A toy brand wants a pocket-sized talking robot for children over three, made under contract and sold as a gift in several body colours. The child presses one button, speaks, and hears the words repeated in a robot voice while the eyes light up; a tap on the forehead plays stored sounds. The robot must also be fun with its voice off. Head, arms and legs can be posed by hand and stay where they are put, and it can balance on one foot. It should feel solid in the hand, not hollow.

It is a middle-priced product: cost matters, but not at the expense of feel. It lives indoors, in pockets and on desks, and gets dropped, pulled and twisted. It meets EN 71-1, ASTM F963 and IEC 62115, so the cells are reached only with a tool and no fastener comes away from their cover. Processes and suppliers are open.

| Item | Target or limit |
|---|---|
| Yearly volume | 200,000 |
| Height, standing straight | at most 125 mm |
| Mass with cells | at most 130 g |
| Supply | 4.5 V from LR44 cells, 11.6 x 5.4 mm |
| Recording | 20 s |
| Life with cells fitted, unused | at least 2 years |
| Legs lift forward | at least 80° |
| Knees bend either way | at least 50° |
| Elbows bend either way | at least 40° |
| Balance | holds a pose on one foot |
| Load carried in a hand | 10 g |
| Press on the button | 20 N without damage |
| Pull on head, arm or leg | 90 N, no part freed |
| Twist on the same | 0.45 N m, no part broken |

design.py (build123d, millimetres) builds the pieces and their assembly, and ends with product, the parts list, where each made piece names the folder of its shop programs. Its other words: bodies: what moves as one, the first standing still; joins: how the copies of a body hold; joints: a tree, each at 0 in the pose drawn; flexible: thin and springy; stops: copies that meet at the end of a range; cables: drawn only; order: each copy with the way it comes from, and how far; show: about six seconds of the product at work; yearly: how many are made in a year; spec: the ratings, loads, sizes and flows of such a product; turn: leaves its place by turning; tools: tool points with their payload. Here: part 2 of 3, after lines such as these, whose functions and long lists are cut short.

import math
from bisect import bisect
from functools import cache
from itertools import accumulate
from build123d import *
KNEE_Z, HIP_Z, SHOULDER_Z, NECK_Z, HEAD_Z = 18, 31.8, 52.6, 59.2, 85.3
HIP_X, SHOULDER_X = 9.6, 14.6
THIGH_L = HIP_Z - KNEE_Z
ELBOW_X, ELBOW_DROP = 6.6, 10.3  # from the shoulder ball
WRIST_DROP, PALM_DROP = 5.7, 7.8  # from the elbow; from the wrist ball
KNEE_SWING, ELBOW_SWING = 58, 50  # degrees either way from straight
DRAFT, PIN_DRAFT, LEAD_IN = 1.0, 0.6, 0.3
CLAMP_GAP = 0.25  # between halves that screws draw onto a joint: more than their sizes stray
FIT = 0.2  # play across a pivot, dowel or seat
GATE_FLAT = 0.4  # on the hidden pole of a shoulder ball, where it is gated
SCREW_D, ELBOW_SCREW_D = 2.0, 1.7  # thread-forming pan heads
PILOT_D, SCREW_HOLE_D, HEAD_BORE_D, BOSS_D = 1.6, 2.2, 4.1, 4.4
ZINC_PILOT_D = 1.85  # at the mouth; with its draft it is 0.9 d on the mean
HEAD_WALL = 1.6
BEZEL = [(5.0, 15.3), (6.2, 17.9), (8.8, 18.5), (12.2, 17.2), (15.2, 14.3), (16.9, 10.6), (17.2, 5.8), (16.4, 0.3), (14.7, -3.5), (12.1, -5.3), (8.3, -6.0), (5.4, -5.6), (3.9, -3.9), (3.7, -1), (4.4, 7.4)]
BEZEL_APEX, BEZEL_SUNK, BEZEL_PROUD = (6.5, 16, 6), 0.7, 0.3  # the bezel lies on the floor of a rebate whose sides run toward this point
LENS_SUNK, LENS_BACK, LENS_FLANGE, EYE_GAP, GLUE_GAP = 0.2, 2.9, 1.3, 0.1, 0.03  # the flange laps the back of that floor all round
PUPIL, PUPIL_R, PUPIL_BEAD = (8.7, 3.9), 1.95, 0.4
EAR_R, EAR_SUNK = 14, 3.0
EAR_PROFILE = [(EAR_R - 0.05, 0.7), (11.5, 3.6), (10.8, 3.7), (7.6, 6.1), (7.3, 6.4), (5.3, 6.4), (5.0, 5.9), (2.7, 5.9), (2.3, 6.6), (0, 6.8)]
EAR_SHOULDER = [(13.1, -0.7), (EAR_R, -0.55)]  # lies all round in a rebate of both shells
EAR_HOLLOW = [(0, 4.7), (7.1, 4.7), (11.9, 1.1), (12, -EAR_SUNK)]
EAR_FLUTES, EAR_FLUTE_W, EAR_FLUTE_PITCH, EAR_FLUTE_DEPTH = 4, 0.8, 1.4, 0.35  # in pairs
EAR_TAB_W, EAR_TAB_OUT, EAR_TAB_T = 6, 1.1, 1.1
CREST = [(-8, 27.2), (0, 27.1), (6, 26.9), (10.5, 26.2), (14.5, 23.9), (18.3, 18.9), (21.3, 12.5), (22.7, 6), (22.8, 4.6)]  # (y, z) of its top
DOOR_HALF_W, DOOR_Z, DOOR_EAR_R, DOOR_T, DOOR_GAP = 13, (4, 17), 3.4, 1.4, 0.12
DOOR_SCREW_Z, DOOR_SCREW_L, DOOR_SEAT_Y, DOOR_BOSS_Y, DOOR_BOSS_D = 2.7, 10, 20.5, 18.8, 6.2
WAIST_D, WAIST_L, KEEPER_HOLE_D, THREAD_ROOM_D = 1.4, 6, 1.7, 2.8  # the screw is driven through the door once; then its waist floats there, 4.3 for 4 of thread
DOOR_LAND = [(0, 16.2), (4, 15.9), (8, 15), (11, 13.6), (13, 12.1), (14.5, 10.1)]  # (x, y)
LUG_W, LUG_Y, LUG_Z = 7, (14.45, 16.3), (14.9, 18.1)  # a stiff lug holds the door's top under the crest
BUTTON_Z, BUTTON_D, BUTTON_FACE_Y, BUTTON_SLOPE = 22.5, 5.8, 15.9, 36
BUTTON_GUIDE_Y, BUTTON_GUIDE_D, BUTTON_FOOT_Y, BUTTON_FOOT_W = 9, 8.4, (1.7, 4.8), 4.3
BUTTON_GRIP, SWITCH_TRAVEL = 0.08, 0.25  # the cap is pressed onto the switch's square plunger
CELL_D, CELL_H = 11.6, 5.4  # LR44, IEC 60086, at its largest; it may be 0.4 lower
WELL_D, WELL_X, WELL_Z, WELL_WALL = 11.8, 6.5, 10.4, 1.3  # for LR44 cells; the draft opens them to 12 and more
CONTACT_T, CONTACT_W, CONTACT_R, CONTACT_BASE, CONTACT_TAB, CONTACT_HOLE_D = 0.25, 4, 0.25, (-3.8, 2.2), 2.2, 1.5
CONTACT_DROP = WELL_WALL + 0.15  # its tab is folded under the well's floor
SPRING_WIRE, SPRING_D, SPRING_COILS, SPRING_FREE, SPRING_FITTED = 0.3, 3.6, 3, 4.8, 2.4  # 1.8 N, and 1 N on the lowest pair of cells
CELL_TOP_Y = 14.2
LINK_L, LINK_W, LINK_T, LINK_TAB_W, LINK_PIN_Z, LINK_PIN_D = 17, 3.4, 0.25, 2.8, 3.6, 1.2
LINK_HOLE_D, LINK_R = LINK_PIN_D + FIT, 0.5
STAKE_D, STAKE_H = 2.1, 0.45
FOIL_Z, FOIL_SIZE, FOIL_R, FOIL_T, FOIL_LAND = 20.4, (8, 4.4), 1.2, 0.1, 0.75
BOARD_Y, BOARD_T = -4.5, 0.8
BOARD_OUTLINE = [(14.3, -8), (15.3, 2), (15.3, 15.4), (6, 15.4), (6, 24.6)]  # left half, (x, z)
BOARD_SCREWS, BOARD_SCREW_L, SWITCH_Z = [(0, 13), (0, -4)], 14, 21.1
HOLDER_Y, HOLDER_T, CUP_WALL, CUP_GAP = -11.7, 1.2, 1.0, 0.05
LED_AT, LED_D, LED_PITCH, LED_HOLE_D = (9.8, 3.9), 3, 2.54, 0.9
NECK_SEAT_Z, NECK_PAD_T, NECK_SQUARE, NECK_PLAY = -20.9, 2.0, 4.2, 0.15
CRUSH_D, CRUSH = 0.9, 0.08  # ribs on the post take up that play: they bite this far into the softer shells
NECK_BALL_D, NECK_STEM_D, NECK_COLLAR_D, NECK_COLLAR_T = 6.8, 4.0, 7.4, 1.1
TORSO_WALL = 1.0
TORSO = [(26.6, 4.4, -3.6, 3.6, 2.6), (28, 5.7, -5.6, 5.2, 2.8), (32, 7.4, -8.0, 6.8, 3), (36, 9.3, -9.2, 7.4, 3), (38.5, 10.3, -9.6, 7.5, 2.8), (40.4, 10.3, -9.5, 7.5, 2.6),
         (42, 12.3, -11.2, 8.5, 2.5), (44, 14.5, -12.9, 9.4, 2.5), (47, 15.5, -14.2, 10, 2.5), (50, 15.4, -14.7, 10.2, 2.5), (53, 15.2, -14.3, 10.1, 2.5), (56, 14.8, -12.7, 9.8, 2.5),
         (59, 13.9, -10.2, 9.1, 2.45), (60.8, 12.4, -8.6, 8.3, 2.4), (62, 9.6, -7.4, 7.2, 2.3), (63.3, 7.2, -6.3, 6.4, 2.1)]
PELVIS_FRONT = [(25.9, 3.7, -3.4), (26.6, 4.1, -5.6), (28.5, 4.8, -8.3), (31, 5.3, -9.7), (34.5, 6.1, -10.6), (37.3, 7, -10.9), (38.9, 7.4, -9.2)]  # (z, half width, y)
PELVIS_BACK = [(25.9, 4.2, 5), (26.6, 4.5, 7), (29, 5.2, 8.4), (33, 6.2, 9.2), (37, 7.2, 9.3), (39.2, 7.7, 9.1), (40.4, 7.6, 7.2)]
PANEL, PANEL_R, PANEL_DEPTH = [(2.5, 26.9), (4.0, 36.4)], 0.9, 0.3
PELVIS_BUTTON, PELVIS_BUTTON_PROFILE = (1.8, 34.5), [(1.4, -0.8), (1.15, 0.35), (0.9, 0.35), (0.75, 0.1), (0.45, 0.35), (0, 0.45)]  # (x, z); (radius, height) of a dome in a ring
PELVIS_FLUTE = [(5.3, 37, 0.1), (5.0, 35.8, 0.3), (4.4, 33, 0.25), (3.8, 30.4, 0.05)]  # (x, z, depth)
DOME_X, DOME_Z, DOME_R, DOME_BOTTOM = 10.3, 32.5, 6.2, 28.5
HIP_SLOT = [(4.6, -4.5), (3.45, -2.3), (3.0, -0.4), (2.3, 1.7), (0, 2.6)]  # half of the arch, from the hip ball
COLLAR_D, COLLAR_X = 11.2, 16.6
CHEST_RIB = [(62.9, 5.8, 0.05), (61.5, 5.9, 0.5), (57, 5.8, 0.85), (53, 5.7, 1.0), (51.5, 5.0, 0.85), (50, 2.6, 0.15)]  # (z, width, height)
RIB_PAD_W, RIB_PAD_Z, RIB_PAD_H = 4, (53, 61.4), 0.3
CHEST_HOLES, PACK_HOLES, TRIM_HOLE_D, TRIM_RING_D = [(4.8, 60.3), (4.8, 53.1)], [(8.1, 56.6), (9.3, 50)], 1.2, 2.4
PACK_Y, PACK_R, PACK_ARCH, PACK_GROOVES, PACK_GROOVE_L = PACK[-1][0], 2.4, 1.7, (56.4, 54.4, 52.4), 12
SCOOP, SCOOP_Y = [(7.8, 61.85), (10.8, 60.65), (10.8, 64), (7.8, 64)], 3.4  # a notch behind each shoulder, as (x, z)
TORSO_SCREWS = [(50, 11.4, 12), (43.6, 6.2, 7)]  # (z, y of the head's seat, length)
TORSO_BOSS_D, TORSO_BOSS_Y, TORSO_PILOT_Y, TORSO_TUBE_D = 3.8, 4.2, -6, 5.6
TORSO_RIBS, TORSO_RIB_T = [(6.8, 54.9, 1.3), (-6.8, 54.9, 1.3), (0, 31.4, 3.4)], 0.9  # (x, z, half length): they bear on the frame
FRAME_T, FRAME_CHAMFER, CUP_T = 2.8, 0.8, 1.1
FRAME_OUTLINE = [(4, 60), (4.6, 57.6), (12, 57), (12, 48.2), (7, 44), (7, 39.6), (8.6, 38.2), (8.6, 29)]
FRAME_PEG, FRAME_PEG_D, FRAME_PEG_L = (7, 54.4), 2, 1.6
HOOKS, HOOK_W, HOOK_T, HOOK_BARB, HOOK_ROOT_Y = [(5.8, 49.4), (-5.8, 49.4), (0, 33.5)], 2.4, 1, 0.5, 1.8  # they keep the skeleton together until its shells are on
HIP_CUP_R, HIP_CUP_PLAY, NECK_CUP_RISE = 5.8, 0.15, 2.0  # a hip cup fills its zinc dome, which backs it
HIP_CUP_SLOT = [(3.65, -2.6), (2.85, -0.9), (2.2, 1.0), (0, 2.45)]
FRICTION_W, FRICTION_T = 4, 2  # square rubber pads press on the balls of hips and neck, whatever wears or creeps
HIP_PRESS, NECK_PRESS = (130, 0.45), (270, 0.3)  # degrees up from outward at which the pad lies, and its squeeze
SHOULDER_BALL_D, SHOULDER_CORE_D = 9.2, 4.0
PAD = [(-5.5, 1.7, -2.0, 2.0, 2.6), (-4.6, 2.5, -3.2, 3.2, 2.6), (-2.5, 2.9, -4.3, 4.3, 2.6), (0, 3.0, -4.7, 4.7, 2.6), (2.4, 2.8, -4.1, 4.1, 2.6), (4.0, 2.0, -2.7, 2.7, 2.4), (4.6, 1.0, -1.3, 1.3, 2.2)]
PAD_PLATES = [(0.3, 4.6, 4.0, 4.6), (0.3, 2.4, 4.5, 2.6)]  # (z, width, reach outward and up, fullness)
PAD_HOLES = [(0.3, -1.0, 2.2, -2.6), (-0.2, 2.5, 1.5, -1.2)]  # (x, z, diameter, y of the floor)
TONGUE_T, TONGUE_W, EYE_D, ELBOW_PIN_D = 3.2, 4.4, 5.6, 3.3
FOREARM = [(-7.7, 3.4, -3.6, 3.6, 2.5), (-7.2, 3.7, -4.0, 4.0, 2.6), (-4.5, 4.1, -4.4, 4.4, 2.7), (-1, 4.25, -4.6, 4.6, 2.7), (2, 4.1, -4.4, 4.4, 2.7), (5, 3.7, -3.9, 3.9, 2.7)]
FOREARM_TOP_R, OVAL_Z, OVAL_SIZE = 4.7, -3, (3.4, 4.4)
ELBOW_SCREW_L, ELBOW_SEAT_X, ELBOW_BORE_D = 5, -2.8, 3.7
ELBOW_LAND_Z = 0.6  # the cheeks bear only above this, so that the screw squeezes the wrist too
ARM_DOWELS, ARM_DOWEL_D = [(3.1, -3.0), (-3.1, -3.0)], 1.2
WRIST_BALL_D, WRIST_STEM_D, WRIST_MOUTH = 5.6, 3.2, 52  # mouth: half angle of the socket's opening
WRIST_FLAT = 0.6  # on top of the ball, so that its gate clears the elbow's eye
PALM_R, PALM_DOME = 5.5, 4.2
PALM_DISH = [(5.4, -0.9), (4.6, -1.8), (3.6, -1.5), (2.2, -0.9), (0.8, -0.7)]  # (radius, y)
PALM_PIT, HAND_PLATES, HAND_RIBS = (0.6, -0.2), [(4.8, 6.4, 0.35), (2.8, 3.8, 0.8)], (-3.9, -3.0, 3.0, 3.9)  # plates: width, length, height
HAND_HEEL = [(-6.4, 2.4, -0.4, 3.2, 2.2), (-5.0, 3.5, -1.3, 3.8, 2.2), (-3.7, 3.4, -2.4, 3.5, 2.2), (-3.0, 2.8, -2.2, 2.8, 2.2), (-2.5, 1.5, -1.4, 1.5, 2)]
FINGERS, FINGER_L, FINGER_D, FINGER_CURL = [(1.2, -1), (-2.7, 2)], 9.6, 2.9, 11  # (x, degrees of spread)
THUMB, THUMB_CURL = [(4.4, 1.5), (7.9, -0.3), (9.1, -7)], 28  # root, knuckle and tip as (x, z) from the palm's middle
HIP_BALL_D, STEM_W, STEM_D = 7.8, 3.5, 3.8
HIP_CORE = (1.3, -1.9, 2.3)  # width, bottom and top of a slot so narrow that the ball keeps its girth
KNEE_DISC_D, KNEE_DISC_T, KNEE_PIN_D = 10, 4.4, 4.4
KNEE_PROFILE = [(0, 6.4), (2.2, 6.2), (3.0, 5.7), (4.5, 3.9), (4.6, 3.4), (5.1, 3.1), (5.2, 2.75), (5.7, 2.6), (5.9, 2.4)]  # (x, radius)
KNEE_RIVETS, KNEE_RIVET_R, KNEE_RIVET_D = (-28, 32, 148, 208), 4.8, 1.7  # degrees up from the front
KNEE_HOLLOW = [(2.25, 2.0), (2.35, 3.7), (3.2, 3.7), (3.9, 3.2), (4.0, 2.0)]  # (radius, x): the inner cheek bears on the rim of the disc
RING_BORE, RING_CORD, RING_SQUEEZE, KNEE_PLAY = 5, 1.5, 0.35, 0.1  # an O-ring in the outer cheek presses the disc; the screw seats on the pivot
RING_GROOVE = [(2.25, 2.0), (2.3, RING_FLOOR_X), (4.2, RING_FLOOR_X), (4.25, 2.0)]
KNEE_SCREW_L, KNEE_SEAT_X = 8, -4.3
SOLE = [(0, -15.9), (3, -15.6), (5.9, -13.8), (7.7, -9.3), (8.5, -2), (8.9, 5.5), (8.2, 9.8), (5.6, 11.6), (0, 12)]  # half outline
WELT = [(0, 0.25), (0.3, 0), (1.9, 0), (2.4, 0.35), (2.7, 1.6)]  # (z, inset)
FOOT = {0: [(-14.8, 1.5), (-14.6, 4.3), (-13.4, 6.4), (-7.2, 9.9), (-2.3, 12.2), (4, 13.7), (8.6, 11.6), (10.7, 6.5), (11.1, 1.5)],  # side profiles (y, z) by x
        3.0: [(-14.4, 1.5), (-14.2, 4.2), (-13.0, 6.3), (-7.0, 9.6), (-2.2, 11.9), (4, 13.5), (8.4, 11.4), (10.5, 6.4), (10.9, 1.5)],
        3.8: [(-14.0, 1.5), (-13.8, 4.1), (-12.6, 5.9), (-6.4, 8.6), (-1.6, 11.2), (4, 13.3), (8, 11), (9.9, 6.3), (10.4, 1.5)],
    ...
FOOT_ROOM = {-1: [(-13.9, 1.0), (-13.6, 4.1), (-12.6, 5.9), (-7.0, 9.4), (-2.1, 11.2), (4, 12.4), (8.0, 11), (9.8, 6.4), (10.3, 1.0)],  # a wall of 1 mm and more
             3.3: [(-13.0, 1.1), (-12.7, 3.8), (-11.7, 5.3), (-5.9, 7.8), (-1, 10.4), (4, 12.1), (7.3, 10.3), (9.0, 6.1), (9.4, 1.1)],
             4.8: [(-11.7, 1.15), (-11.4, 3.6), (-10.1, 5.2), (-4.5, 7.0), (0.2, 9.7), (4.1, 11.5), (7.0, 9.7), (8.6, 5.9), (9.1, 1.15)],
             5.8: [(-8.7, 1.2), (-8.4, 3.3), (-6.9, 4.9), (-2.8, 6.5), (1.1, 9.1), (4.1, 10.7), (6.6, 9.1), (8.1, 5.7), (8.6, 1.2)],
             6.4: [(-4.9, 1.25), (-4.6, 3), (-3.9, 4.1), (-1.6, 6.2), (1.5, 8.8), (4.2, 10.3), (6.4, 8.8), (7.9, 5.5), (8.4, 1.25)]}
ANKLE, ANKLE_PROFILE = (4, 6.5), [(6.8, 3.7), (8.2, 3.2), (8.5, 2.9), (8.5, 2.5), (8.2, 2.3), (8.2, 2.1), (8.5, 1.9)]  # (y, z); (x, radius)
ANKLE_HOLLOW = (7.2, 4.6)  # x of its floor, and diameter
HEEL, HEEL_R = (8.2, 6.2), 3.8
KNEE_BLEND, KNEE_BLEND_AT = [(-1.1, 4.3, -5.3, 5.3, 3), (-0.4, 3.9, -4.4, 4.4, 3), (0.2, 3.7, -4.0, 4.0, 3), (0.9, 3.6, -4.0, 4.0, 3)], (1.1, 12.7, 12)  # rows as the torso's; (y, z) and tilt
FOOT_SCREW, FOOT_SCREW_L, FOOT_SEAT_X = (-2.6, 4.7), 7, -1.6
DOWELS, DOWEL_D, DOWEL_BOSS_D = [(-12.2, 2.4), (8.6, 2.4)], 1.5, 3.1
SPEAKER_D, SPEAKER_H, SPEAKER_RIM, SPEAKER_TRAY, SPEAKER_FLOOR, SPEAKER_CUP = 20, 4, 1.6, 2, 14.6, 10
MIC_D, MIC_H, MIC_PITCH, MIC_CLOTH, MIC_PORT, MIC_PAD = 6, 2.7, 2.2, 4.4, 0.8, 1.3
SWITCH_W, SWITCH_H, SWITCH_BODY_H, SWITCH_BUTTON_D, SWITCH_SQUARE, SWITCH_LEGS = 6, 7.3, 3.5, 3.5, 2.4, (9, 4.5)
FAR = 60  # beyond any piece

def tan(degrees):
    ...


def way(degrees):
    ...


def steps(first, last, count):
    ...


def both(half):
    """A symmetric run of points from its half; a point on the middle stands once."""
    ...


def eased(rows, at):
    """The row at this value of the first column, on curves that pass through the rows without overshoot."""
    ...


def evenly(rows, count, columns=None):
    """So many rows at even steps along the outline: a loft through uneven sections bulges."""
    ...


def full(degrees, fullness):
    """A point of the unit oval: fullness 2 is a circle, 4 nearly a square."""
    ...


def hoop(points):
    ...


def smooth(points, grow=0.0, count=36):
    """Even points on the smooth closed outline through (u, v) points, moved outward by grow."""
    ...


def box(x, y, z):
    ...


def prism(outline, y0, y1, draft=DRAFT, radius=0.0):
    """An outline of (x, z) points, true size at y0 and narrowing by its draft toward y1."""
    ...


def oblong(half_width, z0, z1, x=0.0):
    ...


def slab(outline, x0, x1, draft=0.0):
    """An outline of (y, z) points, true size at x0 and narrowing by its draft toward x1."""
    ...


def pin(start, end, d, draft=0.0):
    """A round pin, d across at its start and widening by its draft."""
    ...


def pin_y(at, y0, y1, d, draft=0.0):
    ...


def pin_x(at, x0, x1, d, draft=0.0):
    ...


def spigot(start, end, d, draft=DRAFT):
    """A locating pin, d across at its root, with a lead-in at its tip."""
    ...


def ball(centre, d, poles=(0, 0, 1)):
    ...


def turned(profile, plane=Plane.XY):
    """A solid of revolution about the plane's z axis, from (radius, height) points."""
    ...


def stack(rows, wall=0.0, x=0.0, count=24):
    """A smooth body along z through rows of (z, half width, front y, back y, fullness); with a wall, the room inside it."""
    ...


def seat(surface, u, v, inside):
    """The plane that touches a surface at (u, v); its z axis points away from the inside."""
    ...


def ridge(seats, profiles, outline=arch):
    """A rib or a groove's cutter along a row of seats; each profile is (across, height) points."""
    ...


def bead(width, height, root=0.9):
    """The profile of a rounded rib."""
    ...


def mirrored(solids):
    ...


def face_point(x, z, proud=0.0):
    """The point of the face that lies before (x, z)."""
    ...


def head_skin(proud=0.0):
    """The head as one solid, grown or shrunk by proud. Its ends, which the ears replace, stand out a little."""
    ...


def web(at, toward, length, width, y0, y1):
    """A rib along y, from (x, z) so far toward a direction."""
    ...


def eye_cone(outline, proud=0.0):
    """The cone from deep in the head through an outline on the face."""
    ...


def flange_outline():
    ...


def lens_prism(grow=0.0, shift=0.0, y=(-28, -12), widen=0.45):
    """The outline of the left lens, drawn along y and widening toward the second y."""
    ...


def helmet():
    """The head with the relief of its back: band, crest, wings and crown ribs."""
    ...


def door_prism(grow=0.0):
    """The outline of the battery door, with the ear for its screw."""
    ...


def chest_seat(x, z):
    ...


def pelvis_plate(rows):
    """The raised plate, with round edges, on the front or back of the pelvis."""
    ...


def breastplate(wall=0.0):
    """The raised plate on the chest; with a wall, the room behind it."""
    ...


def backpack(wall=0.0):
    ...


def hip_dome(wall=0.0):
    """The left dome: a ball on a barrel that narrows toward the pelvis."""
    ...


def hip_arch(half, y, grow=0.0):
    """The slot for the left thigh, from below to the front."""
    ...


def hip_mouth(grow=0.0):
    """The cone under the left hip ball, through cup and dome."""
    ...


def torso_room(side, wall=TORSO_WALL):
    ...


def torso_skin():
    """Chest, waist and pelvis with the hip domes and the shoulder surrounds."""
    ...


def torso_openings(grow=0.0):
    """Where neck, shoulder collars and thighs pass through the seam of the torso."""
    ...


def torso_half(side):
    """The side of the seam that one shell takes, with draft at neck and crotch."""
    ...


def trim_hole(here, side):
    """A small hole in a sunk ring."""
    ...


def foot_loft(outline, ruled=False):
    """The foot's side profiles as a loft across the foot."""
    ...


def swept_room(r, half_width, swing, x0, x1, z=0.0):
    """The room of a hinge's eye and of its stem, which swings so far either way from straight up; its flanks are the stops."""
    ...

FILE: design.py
def make_battery_door(staked=True):
    link_y, stud, screw = CELL_TOP_Y + LINK_T, (0, WELL_Z + LINK_PIN_Z), (0, DOOR_SCREW_Z)
    (inner, outer), (root, tip), top = LUG_Y, LUG_Z, DOOR_Z[1] - 0.1
    lug = [(18.6, root), (inner, root + 0.1), (inner, top + 0.1), (inner + 0.7, tip), (outer - 0.2, tip), (outer, tip - 0.2), (outer, top), (17.4, top)]
    with BuildPart() as door:
        add(helmet() & door_prism())
        add(head_skin(-DOOR_T), mode=Mode.SUBTRACT)
        with BuildSketch(Plane.XY.offset(DOOR_Z[1] - 3)):  # blunts the feather edge along the top
            with BuildLine():
                edge = Spline(*both(DOOR_LAND))
                Line(edge @ 1, edge @ 0)
            make_face()
        extrude(amount=5, dir=(0, 0, 1), mode=Mode.SUBTRACT)
        with BuildPart(mode=Mode.PRIVATE) as inside:  # what carries the link strip, and the screw's boss
            add(prism(oblong(LINK_L / 2 + 0.2, WELL_Z - 0.8, WELL_Z + 0.8), 22, link_y))
            add([pin_y(stud, link_y, 22, 2.4, DRAFT), pin_y(screw, DOOR_BOSS_Y, 23, DOOR_BOSS_D - 0.1, DRAFT)])
            add(prism(oblong(0.7, WELL_Z, stud[1]), 22, link_y))
            add(head_skin(-DOOR_T / 2), mode=Mode.INTERSECT)
        add(inside.part)
        add(pin_y(screw, DOOR_SEAT_Y + 0.5, CREST[-1][0] - 0.15, 2 * DOOR_EAR_R - 0.3, -DRAFT))  # the crest runs on round the screw
        add(slab(lug, -LUG_W, LUG_W) & prism(oblong(LUG_W / 2, 0, 30), 19, 10))
        add(pin_y(stud, link_y + 1, CELL_TOP_Y - (0 if staked else STAKE_H * (STAKE_D / LINK_PIN_D) ** 2), LINK_PIN_D))
        if staked:
            add(pin_y(stud, CELL_TOP_Y, CELL_TOP_Y - STAKE_H, STAKE_D))
        add([pin_y(screw, DOOR_SEAT_Y, 26, HEAD_BORE_D, DRAFT), pin_y(screw, 18, 22, KEEPER_HOLE_D)], mode=Mode.SUBTRACT)
    return door.part


def button_face():
    c, s = way(BUTTON_SLOPE)
    return Plane((0, BUTTON_FACE_Y, BUTTON_Z), x_dir=(1, 0, 0), z_dir=(0, c, s))


def make_button_cap():
    crown, (foot, body) = 12, BUTTON_FOOT_Y  # crown: radius of its face
    square = lambda width: oblong(width / 2, SWITCH_Z - width / 2, SWITCH_Z + width / 2)
    with BuildPart() as cap:
        add(pin_y((0, BUTTON_Z), body, 22, BUTTON_D + 0.15, -PIN_DRAFT))
        add(ball(button_face().from_local_coords((0, 0, 0.9 - crown)), 2 * crown, (1, 0, 0)), mode=Mode.INTERSECT)
        add(prism(square(BUTTON_FOOT_W + 0.1), body, foot))  # the socket for the plunger
        add([prism(square(SWITCH_SQUARE - BUTTON_GRIP), foot, BOARD_Y + BOARD_T + SWITCH_H, 0), prism(square(SWITCH_SQUARE + 0.3), foot, foot + 0.3, 45)], mode=Mode.SUBTRACT)
        add(pin_y((0, SWITCH_Z + 0.2), foot, BUTTON_FACE_Y - 0.5, 1.8, -PIN_DRAFT), mode=Mode.SUBTRACT)  # cored
    return cap.part


def make_ear_cap():
    (r0, z0), (r1, z1) = EAR_PROFILE[2:4]
    slope, half, top = math.degrees(math.atan2(z1 - z0, r0 - r1)), EAR_TAB_W / 2, EAR_TAB_T - EAR_SUNK
    with BuildPart() as tabs:  # two tabs with lead-ins, each on a key
        with BuildSketch(Plane.XZ):
            Polygon(*both([(half, -EAR_SUNK), (half, top - LEAD_IN), (half - 0.8, top)]), align=None)
        extrude(amount=EAR_R + EAR_TAB_OUT, both=True)
        add(pin((0, 0, -EAR_SUNK), (0, 0, EAR_SHOULDER[1][1]), 2 * EAR_R) & box((-half, half), (-FAR, FAR), (-FAR, FAR)))
        Cylinder(EAR_SHOULDER[0][0] - 0.5, 10, mode=Mode.SUBTRACT)
    with BuildPart() as cap:
        with BuildSketch(Plane.XZ.rotated((0, 0, 45))):
            Polygon((EAR_SHOULDER[0][0] - 0.05, -EAR_SUNK), *EAR_SHOULDER, *EAR_PROFILE, *EAR_HOLLOW, align=None)
        revolve(axis=Axis.Z)
        add(tabs.part)
        with PolarLocations((r0 + r1) / 2, EAR_FLUTES), Locations(Location((0, 0, (z0 + z1) / 2 - EAR_FLUTE_DEPTH), (0, slope, 0))), GridLocations(0, EAR_FLUTE_PITCH, 1, 2):
            Box(3.4, EAR_FLUTE_W, 1, align=(Align.CENTER, Align.CENTER, Align.MIN), mode=Mode.SUBTRACT)
    return cap.part


@cache
def make_left_bezel():
    with BuildPart() as bezel:
        add(eye_cone(smooth(BEZEL, -EYE_GAP)))
        add(lens_prism(EYE_GAP), mode=Mode.SUBTRACT)
        add(head_skin(BEZEL_PROUD), mode=Mode.INTERSECT)
        add(head_skin(GLUE_GAP - BEZEL_SUNK), mode=Mode.SUBTRACT)
    return bezel.part


def make_right_bezel():
    return mirror(make_left_bezel(), about=Plane.YZ)


@cache
def make_left_lens():
    pupil = seat(lambda x, z: face_point(x, z, -LENS_SUNK), *PUPIL, (0, 0, 0))
    with BuildPart() as lens:
        add(lens_prism() & head_skin(-LENS_SUNK))
        add(eye_cone(flange_outline(), -HEAD_WALL) & head_skin(-HEAD_WALL - GLUE_GAP))
        add(head_skin(-LENS_BACK), mode=Mode.SUBTRACT)
        with Locations(pupil.offset(-0.2)):
            Torus(PUPIL_R, PUPIL_BEAD)
    return lens.part


def make_right_lens():
    return mirror(make_left_lens(), about=Plane.YZ)


def make_led_holder():
    """Two cups that keep each lamp's light in its eye, two spacers for the board and a rib behind its switch."""
    back, reach = HOLDER_Y + HOLDER_T, SWITCH_Z - BOARD_SCREWS[0][1]
    with BuildPart() as cup:
        add(lens_prism(-0.1, -0.2, (back, -26), -0.3))
        add(lens_prism(-0.1 - CUP_WALL - 0.1, -0.2, (HOLDER_Y, -27), 0.3), mode=Mode.SUBTRACT)
        add(head_skin(-LENS_BACK - CUP_GAP), mode=Mode.INTERSECT)
    with BuildPart() as holder:
        add(mirrored([cup.part.solid()]))
        with BuildSketch(Plane.XZ.offset(-back)):
            with Locations((0, sum(z for _, z in BOARD_SCREWS) / 2)):
                RectangleRounded(6, abs(BOARD_SCREWS[0][1] - BOARD_SCREWS[1][1]) + 6, 2.5)
                Rectangle(12.2, 9)
            with Locations(BOARD_SCREWS[0]):
                Rectangle(2 * HOLDER_T, reach + 0.6, align=(Align.CENTER, Align.MIN))
        extrude(amount=HOLDER_T)
        add([pin_y(at, HOLDER_Y + 0.5, BOARD_Y, BOSS_D + 0.4, -DRAFT) for at in BOARD_SCREWS] + [web(BOARD_SCREWS[0], (0, 1), reach, HOLDER_T, HOLDER_Y + 0.5, BOARD_Y)])
        add([pin_y(at, BOARD_Y + 1, HOLDER_Y - 1, SCREW_HOLE_D + 0.2, -PIN_DRAFT) for at in BOARD_SCREWS], mode=Mode.SUBTRACT)
        add([pin_y((side * LED_AT[0], LED_AT[1]), back + 1, HOLDER_Y - 1, LED_D + FIT) for side in (1, -1)], mode=Mode.SUBTRACT)
    return holder.part


def make_board():
    """Seen from behind the robot, so that its x runs to the robot's right."""
    with BuildPart() as board:
        with BuildSketch() as outline:
            Polygon(*both(BOARD_OUTLINE), align=None)
            fillet(outline.vertices(), 1)
            with Locations(*BOARD_SCREWS):
                Circle(SCREW_HOLE_D / 2, mode=Mode.SUBTRACT)
            with Locations(*[(side * LED_AT[0] + leg * LED_PITCH / 2, LED_AT[1]) for side in (1, -1) for leg in (1, -1)]):
                Circle(LED_HOLE_D / 2, mode=Mode.SUBTRACT)
        extrude(amount=BOARD_T)
    return board.part


def make_touch_foil():
    with BuildPart() as foil:
        with BuildSketch():
            RectangleRounded(*FOIL_SIZE, FOIL_R)
        extrude(amount=FOIL_T)
    return foil.part


def make_cell_contact(folded=True):
    """A foot for the spring, and a solder tab that goes through the well's floor and is folded under it."""
    (y0, y1), r, t = CONTACT_BASE, CONTACT_R, CONTACT_T
    straight = r - CONTACT_DROP - math.pi / 2 * (r + t / 2) - CONTACT_TAB
    with BuildPart() as contact:
        with BuildSketch(Plane.YZ):
            with BuildLine():
                ends = []
                for bend in (r, r + t):
                    Line((y1, bend - r), (y0, bend - r))
                    RadiusArc((y0 - bend, -r), (y0, bend - r), bend)
                    run = Line((y0 - bend, -r), (y0 - bend, r - CONTACT_DROP if folded else straight))
                    if folded:
                        fold = RadiusArc(run @ 1, (y0, r - CONTACT_DROP - bend), -bend)
                        run = Line(fold @ 1, fold @ 1 + (CONTACT_TAB, 0))
                    ends.append(run @ 1)
                Line(*ends)
                Line((y1, 0), (y1, t))
            make_face()
        extrude(amount=CONTACT_W / 2, both=True)
        Cylinder(CONTACT_HOLE_D / 2, 1, mode=Mode.SUBTRACT)
    return contact.part


def make_cell_spring():
    with BuildPart() as spring:  # at its fitted length
        with BuildSketch():
            Circle(SPRING_D / 2)
            Circle(SPRING_D / 2 - SPRING_WIRE, mode=Mode.SUBTRACT)
        extrude(amount=SPRING_FITTED)
    return spring.part


def link_outline():
    return both([(LINK_L / 2, -LINK_W / 2), (LINK_L / 2, LINK_W / 2), (LINK_TAB_W / 2, LINK_W / 2), (LINK_TAB_W / 2, LINK_PIN_Z + 1.2)])


def make_link_strip():
    with BuildPart() as link:  # joins the two wells in series
        with BuildSketch() as outline:
            Polygon(*link_outline(), align=None)
            fillet(outline.vertices(), LINK_R)
            with Locations((0, LINK_PIN_Z)):
                Circle(LINK_HOLE_D / 2, mode=Mode.SUBTRACT)
        extrude(amount=LINK_T)
    return link.part

def make_neck_post():
    """A ball for the frame, and a square between two flanges for the head."""
    under, half, r = HEAD_Z + NECK_SEAT_Z - NECK_Z, NECK_SQUARE / 2, NECK_COLLAR_D / 2
    over = under + NECK_PAD_T + NECK_PLAY
    ribs = [(half + NECK_PLAY / 2 + CRUSH - CRUSH_D / 2, under + NECK_PAD_T / 2), (half + 0.75, under + NECK_PAD_T - CRUSH + CRUSH_D / 2)]
    with BuildPart() as post:
        add([ball((0, 0, 0), NECK_BALL_D, (0, 1, 0)), pin((0, 0, 1), (0, 0, under), NECK_STEM_D)])
        add([turned([(0, z), (r - LEAD_IN, z), (r, z + up * 0.15), (r, z + up * NECK_COLLAR_T), (0, z + up * NECK_COLLAR_T)]) for z, up in ((under, -1), (over, 1))])
        with BuildSketch(Plane.XY.offset(under)) as key:
            Rectangle(NECK_SQUARE, NECK_SQUARE)
            chamfer(key.vertices(), LEAD_IN)
        extrude(amount=over - under)
        add(mirrored([spigot((x, 0, z), (x, side * (half - LEAD_IN), z), CRUSH_D, 0) for x, z in ribs for side in (1, -1)]))  # crush ribs
        add([pin_y((0, 0), 0, side * 5, 2.4, DRAFT) for side in (1, -1)], mode=Mode.SUBTRACT)  # cored
    return post.part


# ---------------------------------------------------------------- pieces of the torso

def torso_ribs(side):
    """Ribs that bear on the frame."""
    near = side * (FRAME_T + CLAMP_GAP / 2)
    return [prism(oblong(half + 0.3, z - TORSO_RIB_T / 2 - 0.25, z + TORSO_RIB_T / 2 + 0.25, x), side * 17, near) for x, z, half in TORSO_RIBS]


def pelvis_face(z, x=0.0):
    return seat(lambda u, v: Vector(u, eased(PELVIS_FRONT, v)[2], v), x, z, (0, 0, HIP_Z))


def make_chest_shell():
    near = -FRAME_T - CLAMP_GAP / 2
    rows = evenly(CHEST_RIB, 14, 2)
    rib = ridge([chest_seat(0, z) for z, *_ in rows], [both([(w / 2 + 0.5, -0.9), (w / 2 - 0.2, h - 0.3), (w / 2 - 0.7, h)]) for _, w, h in rows], Wire.make_polygon)
    panel = prism(both(PANEL), -12, -4, DRAFT, PANEL_R) - Pos(0, PANEL_DEPTH, 0.1) * pelvis_plate(PELVIS_FRONT)
    pad = Pos(0, -RIB_PAD_H, 0) * rib & prism(oblong(RIB_PAD_W / 2, *RIB_PAD_Z), -8, -18, DRAFT, 1.6)
    stud = turned([(0, PELVIS_BUTTON_PROFILE[0][1]), *PELVIS_BUTTON_PROFILE], pelvis_face(*PELVIS_BUTTON[::-1]))
    line = evenly(PELVIS_FLUTE, 7, 2)
    flute = ridge([pelvis_face(z, x) for x, z, _ in line], [both([(0.6, 0.2), (0.15, -depth)]) for *_, depth in line], Wire.make_polygon)
    with BuildPart() as room:
        add(torso_room(-1))
        add(torso_ribs(-1), mode=Mode.SUBTRACT)
        add([prism(oblong(3.2, z - 0.7, z + 0.7), -17, near) for z, *_ in TORSO_SCREWS], mode=Mode.SUBTRACT)
    with BuildPart() as shell:
        add(torso_skin())
        for relief in (pelvis_plate(PELVIS_FRONT), breastplate(), rib, pad):
            add(relief)
        add(torso_half(-1), mode=Mode.INTERSECT)
        add([panel, *mirrored([flute])], mode=Mode.SUBTRACT)
        add(mirrored([stud]))
        add(room.part, mode=Mode.SUBTRACT)
        add([spigot((0, -17, z), (0, TORSO_BOSS_Y, z), TORSO_BOSS_D + 0.35, PIN_DRAFT) & stack(TORSO, TORSO_WALL / 2) for z, *_ in TORSO_SCREWS])
        add([pin_y((0, z), TORSO_BOSS_Y, TORSO_PILOT_Y, ZINC_PILOT_D, -PIN_DRAFT) for z, *_ in TORSO_SCREWS], mode=Mode.SUBTRACT)
        add(torso_openings() + mirrored([hip_arch(HIP_SLOT, -9)]), mode=Mode.SUBTRACT)
        add(mirrored([tool for x, z in CHEST_HOLES for tool in trim_hole(chest_seat(x, z), -1)]), mode=Mode.SUBTRACT)
    return shell.part


def torso_counterbores(grow=0.0):
    return [pin_y((0, z), y - grow, 16, HEAD_BORE_D + 2 * grow, DRAFT) for z, y, _ in TORSO_SCREWS]


def make_back_shell():
    near = FRAME_T + CLAMP_GAP / 2
    half, sag = PACK_GROOVE_L / 2, 0.4
    groove = lambda z: Solid.revolve(Face(Wire([Edge.make_three_point_arc((-half, PACK_Y + 0.4, z), (0, PACK_Y + 1.2, z), (half, PACK_Y + 0.4, z)), Edge.make_line((half, PACK_Y + 0.4, z), (-half, PACK_Y + 0.4, z))])), 360, Axis((0, PACK_Y + sag, z), (1, 0, 0)))
    with BuildPart() as room:
        add(torso_room(1))
        add(torso_ribs(1), mode=Mode.SUBTRACT)
        add([pin_y((0, z), near, 17, TORSO_TUBE_D, DRAFT) for z, *_ in TORSO_SCREWS], mode=Mode.SUBTRACT)
        add(prism(oblong(2.2, TORSO_SCREWS[1][0], TORSO_SCREWS[0][0]), 17, near + 0.5), mode=Mode.SUBTRACT)
    with BuildPart() as shell:
        add(torso_skin())
        for relief in (pelvis_plate(PELVIS_BACK), backpack()):
            add(relief)
        add(torso_half(1), mode=Mode.INTERSECT)
        add(room.part, mode=Mode.SUBTRACT)
        add([groove(z) for z in PACK_GROOVES] + mirrored([prism(SCOOP, 9, SCOOP_Y)]), mode=Mode.SUBTRACT)
        add(torso_counterbores(), mode=Mode.SUBTRACT)
        add([pin_y((0, z), near - 1, TORSO_BOSS_Y + 0.3, TORSO_BOSS_D + FIT, -DRAFT) for z, *_ in TORSO_SCREWS], mode=Mode.SUBTRACT)
        add([pin_y((0, z), TORSO_BOSS_Y, 14, SCREW_HOLE_D + 0.25, -PIN_DRAFT) for z, *_ in TORSO_SCREWS], mode=Mode.SUBTRACT)
        add(torso_openings(), mode=Mode.SUBTRACT)
        add(mirrored([tool for x, z in PACK_HOLES for tool in trim_hole(Plane((x, PACK_Y, z), z_dir=(0, 1, 0)), 1)]), mode=Mode.SUBTRACT)
    return shell.part


def friction_seats():
    """The floors of the pockets for the neck's, the left hip's and the right hip's pad; z points at the ball."""
    floors = []
    for x, z, d, (degrees, squeeze), side in ((0, NECK_Z, NECK_BALL_D, NECK_PRESS, 1), (HIP_X, HIP_Z, HIP_BALL_D, HIP_PRESS, 1), (HIP_X, HIP_Z, HIP_BALL_D, HIP_PRESS, -1)):
        (c, s), reach = way(degrees), d / 2 - squeeze + FRICTION_T
        floors.append(Plane((side * (x + reach * c), 0, z + reach * s), x_dir=(0, 1, 0), z_dir=(-side * c, 0, -s)))
    return floors


def frame_sockets(grow=0.0):
    """The five sockets, and the pads' pockets with a lead-in at the seam."""
    neck, *pair = (ball((x, 0, z), d + 2 * grow, (0, 1, 0)) for x, z, d in ((0, NECK_Z, NECK_BALL_D), (SHOULDER_X, SHOULDER_Z, SHOULDER_BALL_D), (HIP_X, HIP_Z, HIP_BALL_D)))
    half, mouth = (FRICTION_W + FIT) / 2 + grow, CLAMP_GAP / 2 + LEAD_IN
    outline = both([(0.2, -LEAD_IN - grow), (mouth + 0.2, -grow), (half, -grow), (half, FRICTION_T + 1.2)])
    return [neck, *mirrored([*pair, hip_mouth(grow)]), *(floor * prism(outline, -half, half, 0) for floor in friction_seats())]


def hook_pockets(grow=0.0):
    """The pockets that give the snap hooks their length."""
    return [prism(oblong(HOOK_W / 2 + 1.05 + grow, z - 1.7 - grow, z + HOOK_T + 1.2 + grow, x), 0, HOOK_ROOT_Y + grow) for x, z in HOOKS]


def hook_windows(grow=0.0):
    """The windows through which the mould forms the barbs."""
    return [prism(oblong(HOOK_W / 2 + 0.5 + grow, z - 1.5 - grow, z + 0.1 + grow, x), FRAME_T + 1, -FRAME_T - CLAMP_GAP / 2 - grow, DRAFT) for x, z in HOOKS]


def frame_half(side):
    """Half of the white frame: a plate with half of each of the five sockets. Its collars show at the shoulders."""
    collar = turned([(0, SHOULDER_X - COLLAR_D / 2 - 0.2), (2.4, SHOULDER_X - COLLAR_D / 2 - 0.2), (COLLAR_D / 2, SHOULDER_X - 2.4), (COLLAR_D / 2, COLLAR_X - 0.3), (COLLAR_D / 2 - 0.3, COLLAR_X), (0, COLLAR_X)], Plane((0, 0, SHOULDER_Z), z_dir=(1, 0, 0)))
    hip_cup = hip_dome(TORSO_WALL + HIP_CUP_PLAY) & ball((HIP_X, 0, HIP_Z), 2 * HIP_CUP_R, (0, 1, 0))
    with BuildPart() as frame:
        add(prism(both(FRAME_OUTLINE), 0, side * (FRAME_T + CLAMP_GAP / 2), 2))
        chamfer(frame.faces().sort_by(Axis.Y)[-1 if side > 0 else 0].edges(), FRAME_CHAMFER)
        add(mirrored([collar, hip_cup]))
        add(ball((0, 0, NECK_Z), NECK_BALL_D + 2 * CUP_T, (0, 1, 0)))
        add(box((-FAR, FAR), (side * CLAMP_GAP / 2, side * FAR), (DOME_BOTTOM + TORSO_WALL + HIP_CUP_PLAY, NECK_Z + NECK_CUP_RISE)), mode=Mode.INTERSECT)
        add(frame_sockets(), mode=Mode.SUBTRACT)
        add([pin_y((0, z), -4, 4, TORSO_BOSS_D + FIT + 0.1) for z, *_ in TORSO_SCREWS], mode=Mode.SUBTRACT)
    return frame.part


def make_front_frame():
    with BuildPart() as frame:
        add(frame_half(-1))
        add(mirrored([hip_arch(HIP_CUP_SLOT, -6), pin_y(FRAME_PEG, 0, -FRAME_PEG_L - FIT, FRAME_PEG_D + FIT, -DRAFT)]), mode=Mode.SUBTRACT)
        add([prism(oblong(HOOK_W / 2 + 0.4, z - 0.1, z + HOOK_T + HOOK_BARB + 0.4, x), 0, -4) for x, z in HOOKS], mode=Mode.SUBTRACT)
    return frame.part


def make_rear_frame():
    catch = -FRAME_T - CLAMP_GAP / 2
    hook = [(HOOK_ROOT_Y + 0.5, 0.07), (catch, 0), (catch, -HOOK_BARB), (catch - 0.4, -HOOK_BARB), (catch - 1.7, 0.1), (catch - 1.7, HOOK_T - 0.05), (HOOK_ROOT_Y + 0.5, HOOK_T + 0.15)]
    with BuildPart() as frame:
        add(frame_half(1))
        add(hook_pockets(), mode=Mode.SUBTRACT)
        add([slab([(y, z + h) for y, h in hook], x - 2, x + 2) & prism(oblong(HOOK_W / 2 + 0.05, z - 2, z + 2, x), HOOK_ROOT_Y + 1, -6, PIN_DRAFT) for x, z in HOOKS])
        add(hook_windows(), mode=Mode.SUBTRACT)
        add(mirrored([spigot((FRAME_PEG[0], 0.5, FRAME_PEG[1]), (FRAME_PEG[0], -FRAME_PEG_L, FRAME_PEG[1]), FRAME_PEG_D)]))
    return frame.part


def make_friction_pad():
    with BuildPart() as pad:
        with BuildSketch():
            Rectangle(FRICTION_W, FRICTION_W)
        extrude(amount=FRICTION_T)
    return pad.part


# ---------------------------------------------------------------- pieces of the arms

def elbow_eye():
    return pin_x((0, -ELBOW_DROP), ELBOW_X - TONGUE_T, ELBOW_X + TONGUE_T, ELBOW_PIN_D + FIT)


@cache
def make_left_upper_arm():
    with BuildPart() as arm:
        add(stack(PAD, x=ELBOW_X, count=16))
        for z, width, reach, fullness in PAD_PLATES:  # the raised plates over the shoulder
            add(Solid.make_loft([hoop([(ELBOW_X + 0.9 + (reach - 1.5 - inset) * c, y, z + (reach - 0.3 - inset) * s) for c, s in (full(t, fullness * 0.2 + 1.8) for t in range(200, 560, 20))])
                                 for y, inset in ((-width / 2 - 0.2, 0.9), (-width / 2, 0.15), (0, 0), (width / 2, 0.15), (width / 2 + 0.2, 0.9))], True))
        add([ball((0, 0, 0), SHOULDER_BALL_D, (0, 1, 0)), pin_x((0, 0), 3, ELBOW_X, 5.4)])
        with BuildSketch(Plane.YZ.offset(ELBOW_X)):
            with Locations((0, -ELBOW_DROP)):
                Circle(EYE_D / 2)
                Rectangle(TONGUE_W, ELBOW_DROP - 3, align=(Align.CENTER, Align.MIN))
        extrude(amount=TONGUE_T / 2, both=True)
        add([elbow_eye(), pin_x((0, 0), GATE_FLAT - SHOULDER_BALL_D / 2, -6, 6)], mode=Mode.SUBTRACT)
        add([pin_y((-0.6, 0), 0, side * 6, SHOULDER_CORE_D, DRAFT) for side in (1, -1)], mode=Mode.SUBTRACT)
        add([pin_y((ELBOW_X + x, z), floor, 6, d - 0.2, DRAFT) for x, z, d, floor in PAD_HOLES], mode=Mode.SUBTRACT)
    return arm.part


def make_right_upper_arm():
    return mirror(make_left_upper_arm(), about=Plane.YZ)


def forearm_rooms(side, grow=0.0):
    """The elbow's slot, the wrist's socket and its mouth, and a window where the two rooms would leave only a film."""
    wrist, r, eye = (0, 0, -WRIST_DROP), WRIST_STEM_D + grow, EYE_D / 2 + CLAMP_GAP + grow
    relief = pin_x((0, 0), 0, side * (TONGUE_T / 2 + FIT + grow), 2 * eye - 0.2, -PIN_DRAFT) & box((-FAR, FAR), (-FAR, FAR), (-FAR, ELBOW_LAND_Z + grow))
    return [*swept_room(eye, TONGUE_W / 2 + grow, ELBOW_SWING, 0, side * (TONGUE_T / 2 + grow)), relief, ball(wrist, WRIST_BALL_D + 2 * grow, (1, 0, 0)),
            pin((0, 0, -2), wrist, WRIST_STEM_D - 0.2 + 2 * grow), turned([(0, grow), (r - 0.4, grow - (r - 0.4) / tan(WRIST_MOUTH)), (r - 0.2, -3), (0, -3)], Plane(wrist))]


def forearm_half(side):
    """Half of a forearm, the same front and back, so that it serves both arms."""
    oval = lambda y, grow: Wire([Edge.make_ellipse(OVAL_SIZE[1] / 2 + grow, OVAL_SIZE[0] / 2 + grow, Plane((0, y, OVAL_Z), x_dir=(0, 0, 1), z_dir=(0, 1, 0)))])
    rise = eased(FOREARM, OVAL_Z)[3]
    with BuildPart() as half:
        add(stack(FOREARM, count=14))
        add(pin_x((0, 0), -6, 6, 2 * FOREARM_TOP_R) + box((-6, 6), (-6, 6), (-12, 0.5)), mode=Mode.INTERSECT)
        add([Solid.make_loft([oval(way_y * (rise - 0.9), 0.5), oval(way_y * (rise + 0.2), -0.25)]) for way_y in (1, -1)])
        add(box((side * CLAMP_GAP / 2, side * FAR), (-FAR, FAR), (-FAR, FAR)), mode=Mode.INTERSECT)
        add(forearm_rooms(side), mode=Mode.SUBTRACT)
    return half.part


def make_outer_forearm():
    with BuildPart() as half:
        add(forearm_half(1))
        add(spigot((TONGUE_T / 2 + 2 * FIT, 0, 0), (0.3 - TONGUE_T / 2, 0, 0), ELBOW_PIN_D, PIN_DRAFT))  # the elbow's pivot
        add([spigot((0.5, *at), (-1.2, *at), ARM_DOWEL_D) for at in ARM_DOWELS])
        add(pin_x((0, 0), -TONGUE_T, ELBOW_SEAT_X + ELBOW_SCREW_L + 0.6, 0.8 * ELBOW_SCREW_D + 0.06, -PIN_DRAFT), mode=Mode.SUBTRACT)
    return half.part


def make_inner_forearm():
    with BuildPart() as half:
        add(forearm_half(-1))
        add([pin_x((0, 0), ELBOW_SEAT_X, -6, ELBOW_BORE_D, 6), pin_x((0, 0), ELBOW_SEAT_X - 0.8, -5, ELBOW_BORE_D, 45), pin_x((0, 0), 0, -6, ELBOW_SCREW_D + 0.2)], mode=Mode.SUBTRACT)
        add([pin_x(at, 0, -1.5, ARM_DOWEL_D + FIT, -DRAFT) for at in ARM_DOWELS], mode=Mode.SUBTRACT)
    return half.part


def finger(root, tip, joints):
    """A row of barrels that grow toward a round tip."""
    run = Vector(tip) - Vector(root)
    step, r = run.length / joints, FINGER_D / 2
    with BuildPart() as barrels:
        with BuildSketch(Plane(root, x_dir=run, z_dir=run.cross(Vector(0.3, 1, 0)))):
            with BuildLine():
                waist = 0.74 * r
                Polyline((run.length, 0), (0, 0), (0, waist))
                for k in range(joints - 1):
                    belly = r * (0.92 + 0.06 * k)
                    Spline((k * step, waist), ((k + 0.22) * step, belly), ((k + 0.78) * step, belly), ((k + 1) * step, waist))
                Spline((run.length - step, waist), (run.length - 0.76 * step, r), (run.length - 0.22 * step, 0.88 * r), (run.length, 0), tangents=((1, 1), (0, -1)))
            make_face()
        revolve(axis=Axis(root, run))
    return barrels.part.solid()


def thumb_point(x, z):
    return Vector(x, -max(x - PALM_R, 0) * tan(THUMB_CURL), z - PALM_DROP)


@cache
def make_left_hand():
    """The palm faces -y. Two fingers and a thumb, all fixed."""
    middle = Vector(0, 0, -PALM_DROP)
    dome_r = (PALM_R ** 2 + (PALM_DOME - 0.4) ** 2) / (2 * (PALM_DOME - 0.4))
    core = middle + Vector(0, PALM_DOME - dome_r, 0)
    back = lambda x, z: core + Vector(x, math.sqrt(dome_r ** 2 - x * x - z * z), z)
    root, knuckle, tip = (thumb_point(*p) for p in THUMB)
    with BuildPart() as hand:
        with BuildSketch(Plane(middle, x_dir=(0.6, 0, 0.8), z_dir=(-0.8, 0, 0.6))):
            with BuildLine():
                Spline((PALM_R, 0.4), *PALM_DISH)
                Polyline(PALM_DISH[-1], PALM_PIT, (0, PALM_PIT[1]), (0, PALM_DOME))
                RadiusArc((0, PALM_DOME), (PALM_R, 0.4), dome_r)
            make_face()
        revolve(axis=Axis(middle, (0, 1, 0)))
        add([ball((0, 0, 0), WRIST_BALL_D, (0, 1, 0)), pin((0, 0, -0.5), (0, 0, PALM_R - PALM_DROP - 1.2), WRIST_STEM_D)])
        for x, spread in FINGERS:
            start = middle + Vector(x, 0.1, 0.9 - math.sqrt(PALM_R ** 2 - x * x))
            drop = middle.Z - PALM_R - FINGER_L + 0.9 - start.Z
            add(finger(start, start + Vector(drop * tan(spread), drop * tan(FINGER_CURL), drop), 3))
        add([pin(root, knuckle, FINGER_D - 0.6), ball(knuckle, FINGER_D, (0, 1, 0)), finger(knuckle, tip, 2)])
        add(pin((0, 0, WRIST_BALL_D / 2 - WRIST_FLAT), (0, 0, 3), 4), mode=Mode.SUBTRACT)
        add(stack(HAND_HEEL, count=12))
        for width, length, height in HAND_PLATES:
            add(ball(core, 2 * (dome_r + height), (1, 0, 0)) & prism(oblong(width / 2 + 0.2, middle.Z - length / 2 - 0.2, middle.Z + length / 2 + 0.2), 1, 6, 4, 1.2))
        for x in HAND_RIBS:
            reach = math.sqrt(PALM_R ** 2 - x * x) - 1.5
            add(ridge([seat(back, x, z, core) for z in steps(-reach, reach, 6)], [bead(0.8, 0.22, 0.3)] * 6))
    return hand.part


def make_right_hand():
    return mirror(make_left_hand(), about=Plane.YZ)


# ---------------------------------------------------------------- pieces of the legs

def make_thigh():
    width, bottom, top = HIP_CORE
    with BuildPart() as thigh:
        add(ball((0, 0, 0), HIP_BALL_D, (1, 0, 0)))
        with BuildSketch(Plane.XY.offset(-2)):
            RectangleRounded(STEM_W, STEM_D, 1.1)
            with Locations((STEM_W / 2 + 0.25, 0), (-STEM_W / 2 - 0.25, 0)):
                Circle(0.6, mode=Mode.SUBTRACT)
        extrude(amount=2 + KNEE_PIN_D - THIGH_L)
        with Locations(Plane((0, 0, -THIGH_L), x_dir=(0, 0, -1), z_dir=(1, 0, 0))):
            disc = Cylinder(KNEE_DISC_D / 2, KNEE_DISC_T, mode=Mode.PRIVATE)
        add(disc.solid().chamfer(0.3, None, disc.edges().filter_by(GeomType.CIRCLE)))
        add([pin_x((0, -THIGH_L), 0, side * 3, KNEE_PIN_D + FIT, DRAFT) for side in (1, -1)], mode=Mode.SUBTRACT)
        with BuildSketch(Plane.YZ):
            with Locations((0, (bottom + top) / 2)):
                SlotOverall(top - bottom, width, rotation=90)
        extrude(amount=HIP_BALL_D / 2, both=True, taper=-DRAFT, mode=Mode.SUBTRACT)
    return thigh.part


@cache
def leg_skin():
    """The +x half of knee housing and foot, solid."""
    knee = Plane((0, 0, KNEE_Z), z_dir=(1, 0, 0))
    outline = both(SOLE[:-1])[::-1] + [SOLE[-1]]
    welt = Solid.make_loft([hoop([(x, y, z - 0.05) for x, y in smooth(outline[3:] + outline[:3], -inset)]) for z, inset in WELT], True)
    (x0, r0), (x1, r1) = KNEE_PROFILE[2:4]
    rivets = [Plane((x0 + (x1 - x0) * (r0 - KNEE_RIVET_R) / (r0 - r1), -KNEE_RIVET_R * c, KNEE_Z + KNEE_RIVET_R * s), z_dir=(r0 - r1, (x0 - x1) * c, (x1 - x0) * s)) for c, s in map(way, KNEE_RIVETS)]
    with BuildPart() as leg:
        add(foot_loft(FOOT))
        add(welt)
        add(turned([(0, 0), *((r, x) for x, r in KNEE_PROFILE), (0, KNEE_PROFILE[-1][0])], knee))
        add(turned([(0, ANKLE_PROFILE[0][0]), *((r, x) for x, r in ANKLE_PROFILE), (0, ANKLE_PROFILE[-1][0] + 0.15)], Plane((0, *ANKLE), z_dir=(1, 0, 0))))
        add(ball((0, *HEEL), 2 * HEEL_R, (1, 0, 0)))
        add(Pos(0, *KNEE_BLEND_AT[:2]) * Rot(X=KNEE_BLEND_AT[2]) * stack(KNEE_BLEND, count=6))
        add([turned([(0, -0.6), (KNEE_RIVET_D / 2 + 0.5, -0.6), (KNEE_RIVET_D / 2 - 0.15, 0.25), (0.45, 0.25), (0.25, 0.05), (0, 0.05)], rivet) for rivet in rivets])
        add(prism([(CLAMP_GAP / 2, 0), (12, 12 * tan(PIN_DRAFT)), (12, FAR), (CLAMP_GAP / 2, FAR)], -FAR, FAR, 0), mode=Mode.INTERSECT)  # the sole has draft
    return leg.part


def knee_room(outer, grow=0.0):
    """The knee's slot in the outer or the inner half."""
    hollow = turned(RING_GROOVE if outer else KNEE_HOLLOW, Plane((0, 0, KNEE_Z), z_dir=(1, 0, 0)))
    return [*swept_room(KNEE_DISC_D / 2 + FIT + grow, STEM_D / 2 + grow, KNEE_SWING, 0, KNEE_DISC_T / 2 + KNEE_PLAY * outer + grow, KNEE_Z), hollow]


def leg_shell(screw_boss_d):
    """That half hollowed, with bosses for the foot's screw and two dowels."""
    with BuildPart() as room:
        add([foot_loft(FOOT_ROOM, ruled=True), pin_x(ANKLE, 4, ANKLE_HOLLOW[0], ANKLE_HOLLOW[1], -DRAFT)])
        add([pin_x(FOOT_SCREW, -2, 9, screw_boss_d, DRAFT)] + [pin_x(at, -2, 9, DOWEL_BOSS_D, DRAFT) for at in DOWELS], mode=Mode.SUBTRACT)
        for half, top in ((0.75, FOOT_SCREW[1] + 9), (screw_boss_d / 2 - 0.7, FOOT_SCREW[1])):  # a web up to the instep, and a foot for the boss
            add(slab(oblong(half, 0, top, FOOT_SCREW[0]), 9, -2, 2 * DRAFT), mode=Mode.SUBTRACT)
    return leg_skin() - room.part

@cache
def make_left_outer_leg():
    with BuildPart() as leg:
        add(leg_shell(2 * SCREW_D))
        add(knee_room(True), mode=Mode.SUBTRACT)
        add(spigot((KNEE_DISC_T / 2 + KNEE_PLAY, 0, KNEE_Z), (-KNEE_DISC_T / 2, 0, KNEE_Z), KNEE_PIN_D))  # the knee's pivot
        add([spigot((1, *at), (-1.5, *at), DOWEL_D) for at in DOWELS] + [pin_x(FOOT_SCREW, 1, -CLAMP_GAP / 2, BOSS_D - 0.7, -2 * DRAFT)])
        add(pin_x((0, KNEE_Z), -KNEE_DISC_T / 2, KNEE_SEAT_X + KNEE_SCREW_L + 0.7, ZINC_PILOT_D, -PIN_DRAFT), mode=Mode.SUBTRACT)
        add(pin_x(FOOT_SCREW, -CLAMP_GAP / 2, FOOT_SEAT_X + FOOT_SCREW_L + 0.6, ZINC_PILOT_D, -PIN_DRAFT), mode=Mode.SUBTRACT)
    return leg.part


def leg_counterbores(grow=0.0):
    return [pin_x(at, -x - grow, 12, HEAD_BORE_D - 0.1 + 2 * grow, DRAFT) for at, x in (((0, KNEE_Z), KNEE_SEAT_X), (FOOT_SCREW, FOOT_SEAT_X))]


@cache
def make_right_inner_leg():
    with BuildPart() as leg:
        add(leg_shell(HEAD_BORE_D + 1.7))
        add(knee_room(False), mode=Mode.SUBTRACT)
        add(leg_counterbores() + [pin_x(at, -1, 6, SCREW_HOLE_D, DRAFT) for at in ((0, KNEE_Z), FOOT_SCREW)], mode=Mode.SUBTRACT)
        add([pin_x(at, -1, 2, DOWEL_D + FIT, -DRAFT) for at in DOWELS], mode=Mode.SUBTRACT)
    return leg.part


def make_right_outer_leg():
    return mirror(make_left_outer_leg(), about=Plane.YZ)


def make_left_inner_leg():
    return mirror(make_right_inner_leg(), about=Plane.YZ)


# ---------------------------------------------------------------- bought parts

def make_screw(length, d=SCREW_D, point=0.8):
    """A thread-forming pan head screw with a cross recess."""
    with BuildPart() as screw:
        with BuildSketch(Plane.XZ):
            with BuildLine():
                Polyline((0.95 * d, 0.4 * d), (0.95 * d, 0), (d / 2, 0), (d / 2, point * d - length), ((1 - point) * d / 2, -length), (0, -length), (0, 0.82 * d), (0.5 * d, 0.82 * d))
                RadiusArc((0.5 * d, 0.82 * d), (0.95 * d, 0.4 * d), 0.6 * d)
            make_face()
        revolve(axis=Axis.Z)
        for plane in (Plane.XZ, Plane.YZ):
            with BuildSketch(plane):
                Polygon((-0.15 * d, 0.25 * d), (0.15 * d, 0.25 * d), (0.6 * d, 0.9 * d), (-0.6 * d, 0.9 * d), align=None)
            extrude(amount=0.12 * d, both=True, mode=Mode.SUBTRACT)
    return screw.part


def make_door_screw():
    with BuildPart() as screw:
        add(make_screw(DOOR_SCREW_L, point=0.3))
        add(turned([(WAIST_D / 2, 0), (SCREW_D, 0), (SCREW_D, -WAIST_L), (WAIST_D / 2, -WAIST_L)]), mode=Mode.SUBTRACT)
    return screw.part


def make_knee_ring():
    with BuildPart() as ring:
        Torus((RING_BORE + RING_CORD) / 2, RING_CORD / 2)
    return ring.part


def make_cell():
    """LR44: the can is plus, the raised button on top is minus."""
    with BuildPart() as cell:
        Cylinder(CELL_D / 2, CELL_H - 0.5, align=(Align.CENTER, Align.CENTER, Align.MIN))
        fillet(cell.edges().filter_by(GeomType.CIRCLE), 0.3)
        Cylinder(4.4, CELL_H, align=(Align.CENTER, Align.CENTER, Align.MIN))
    return cell.part


def make_led():
    legs = BOARD_Y + BOARD_T + 0.8 - (HOLDER_Y + HOLDER_T + 1)
    with BuildPart() as led:
        Cylinder(LED_D / 2, 5.2, align=(Align.CENTER, Align.CENTER, Align.MIN))
        fillet(led.edges().sort_by(Axis.Z)[-1], 1.4)
        Cylinder(1.9, 1, align=(Align.CENTER, Align.CENTER, Align.MIN))
        with GridLocations(LED_PITCH, 0, 2, 1):
            Box(0.5, 0.5, legs, align=(Align.CENTER, Align.CENTER, Align.MAX))
    return led.part


def make_speaker_basket():
    a, b, g = SPEAKER_D / 2 - SPEAKER_RIM - 0.8, SPEAKER_FLOOR / 2, -0.5
    with BuildPart() as basket:
        with BuildSketch(Plane.XZ):
            Polygon((0, -SPEAKER_TRAY), (b - 0.6, -SPEAKER_TRAY), (a, g), (SPEAKER_D / 2 - SPEAKER_RIM, g), (SPEAKER_D / 2 - SPEAKER_RIM, 0), (SPEAKER_D / 2, 0), (SPEAKER_D / 2, 2 * g), (a + 0.5, 2 * g),
                    (b + 0.4, g - SPEAKER_TRAY), (SPEAKER_CUP / 2, g - SPEAKER_TRAY), (SPEAKER_CUP / 2, -SPEAKER_H), (0, -SPEAKER_H), align=None)
        revolve(axis=Axis.Z)
        with Locations((0, -(SPEAKER_FLOOR + SPEAKER_CUP) / 4, g - SPEAKER_TRAY)):  # solder pads
            Box(3.8, 1.7, 0.6, align=(Align.CENTER, Align.CENTER, Align.MAX))
    return basket.part


def make_speaker_cone():
    a = SPEAKER_D / 2 - SPEAKER_RIM - 0.02
    line = [(a, -0.5), (a - 0.8, -0.5), (a - 1.5, -0.35), (a - 2.2, -0.5), (3.6, -1.4), (2, -0.75), (0, -0.5)]
    with BuildPart() as cone:
        with BuildSketch(Plane.XZ):
            Polygon(*line, *[(r, z + 0.25) for r, z in line[::-1]], align=None)
        revolve(axis=Axis.Z)
    return cone.part


def make_microphone_can():
    with BuildPart() as can:
        Cylinder(MIC_D / 2, MIC_H, align=(Align.CENTER, Align.CENTER, Align.MIN))
        fillet(can.edges().group_by(Axis.Z)[-1], 0.25)
        fillet(can.edges().group_by(Axis.Z)[0], 0.15)  # the edge is rolled over the board
        Cylinder(MIC_D / 2 - 0.6, 0.2, align=(Align.CENTER, Align.CENTER, Align.MIN), mode=Mode.SUBTRACT)
        with Locations((0, 0, 0.2)):
            Cylinder(MIC_D / 2 - 0.2, MIC_H - 0.4, align=(Align.CENTER, Align.CENTER, Align.MIN), mode=Mode.SUBTRACT)
        with Locations((0, 0, MIC_H)):
            Cylinder(MIC_PORT / 2, 1, mode=Mode.SUBTRACT)
    return can.part


def make_microphone_cloth():
    with BuildPart() as cloth:
        with Locations((0, 0, MIC_H)):
            Cylinder(MIC_CLOTH / 2, 0.2, align=(Align.CENTER, Align.CENTER, Align.MIN))
    return cloth.part


def make_microphone_board():
    with BuildPart() as board:
        with Locations((0, 0, 0.2)):
            Cylinder(MIC_D / 2 - 0.2, 0.4, align=(Align.CENTER, Align.CENTER, Align.MIN))
    return board.part


def make_microphone_pads():
    with BuildPart() as pads:
        with Locations((-MIC_PITCH / 2, 0, 0.2), (MIC_PITCH / 2, 0, 0.2)):
            Cylinder(MIC_PAD / 2, 0.4, align=(Align.CENTER, Align.CENTER, Align.MAX))
        with Locations((MIC_PITCH / 2, 0, 0.2)):  # the track that joins ground to the can
            Box(MIC_D / 2 - 0.6 - MIC_PITCH / 2, MIC_PAD / 2, 0.05, align=(Align.MIN, Align.CENTER, Align.MAX))
    return pads.part
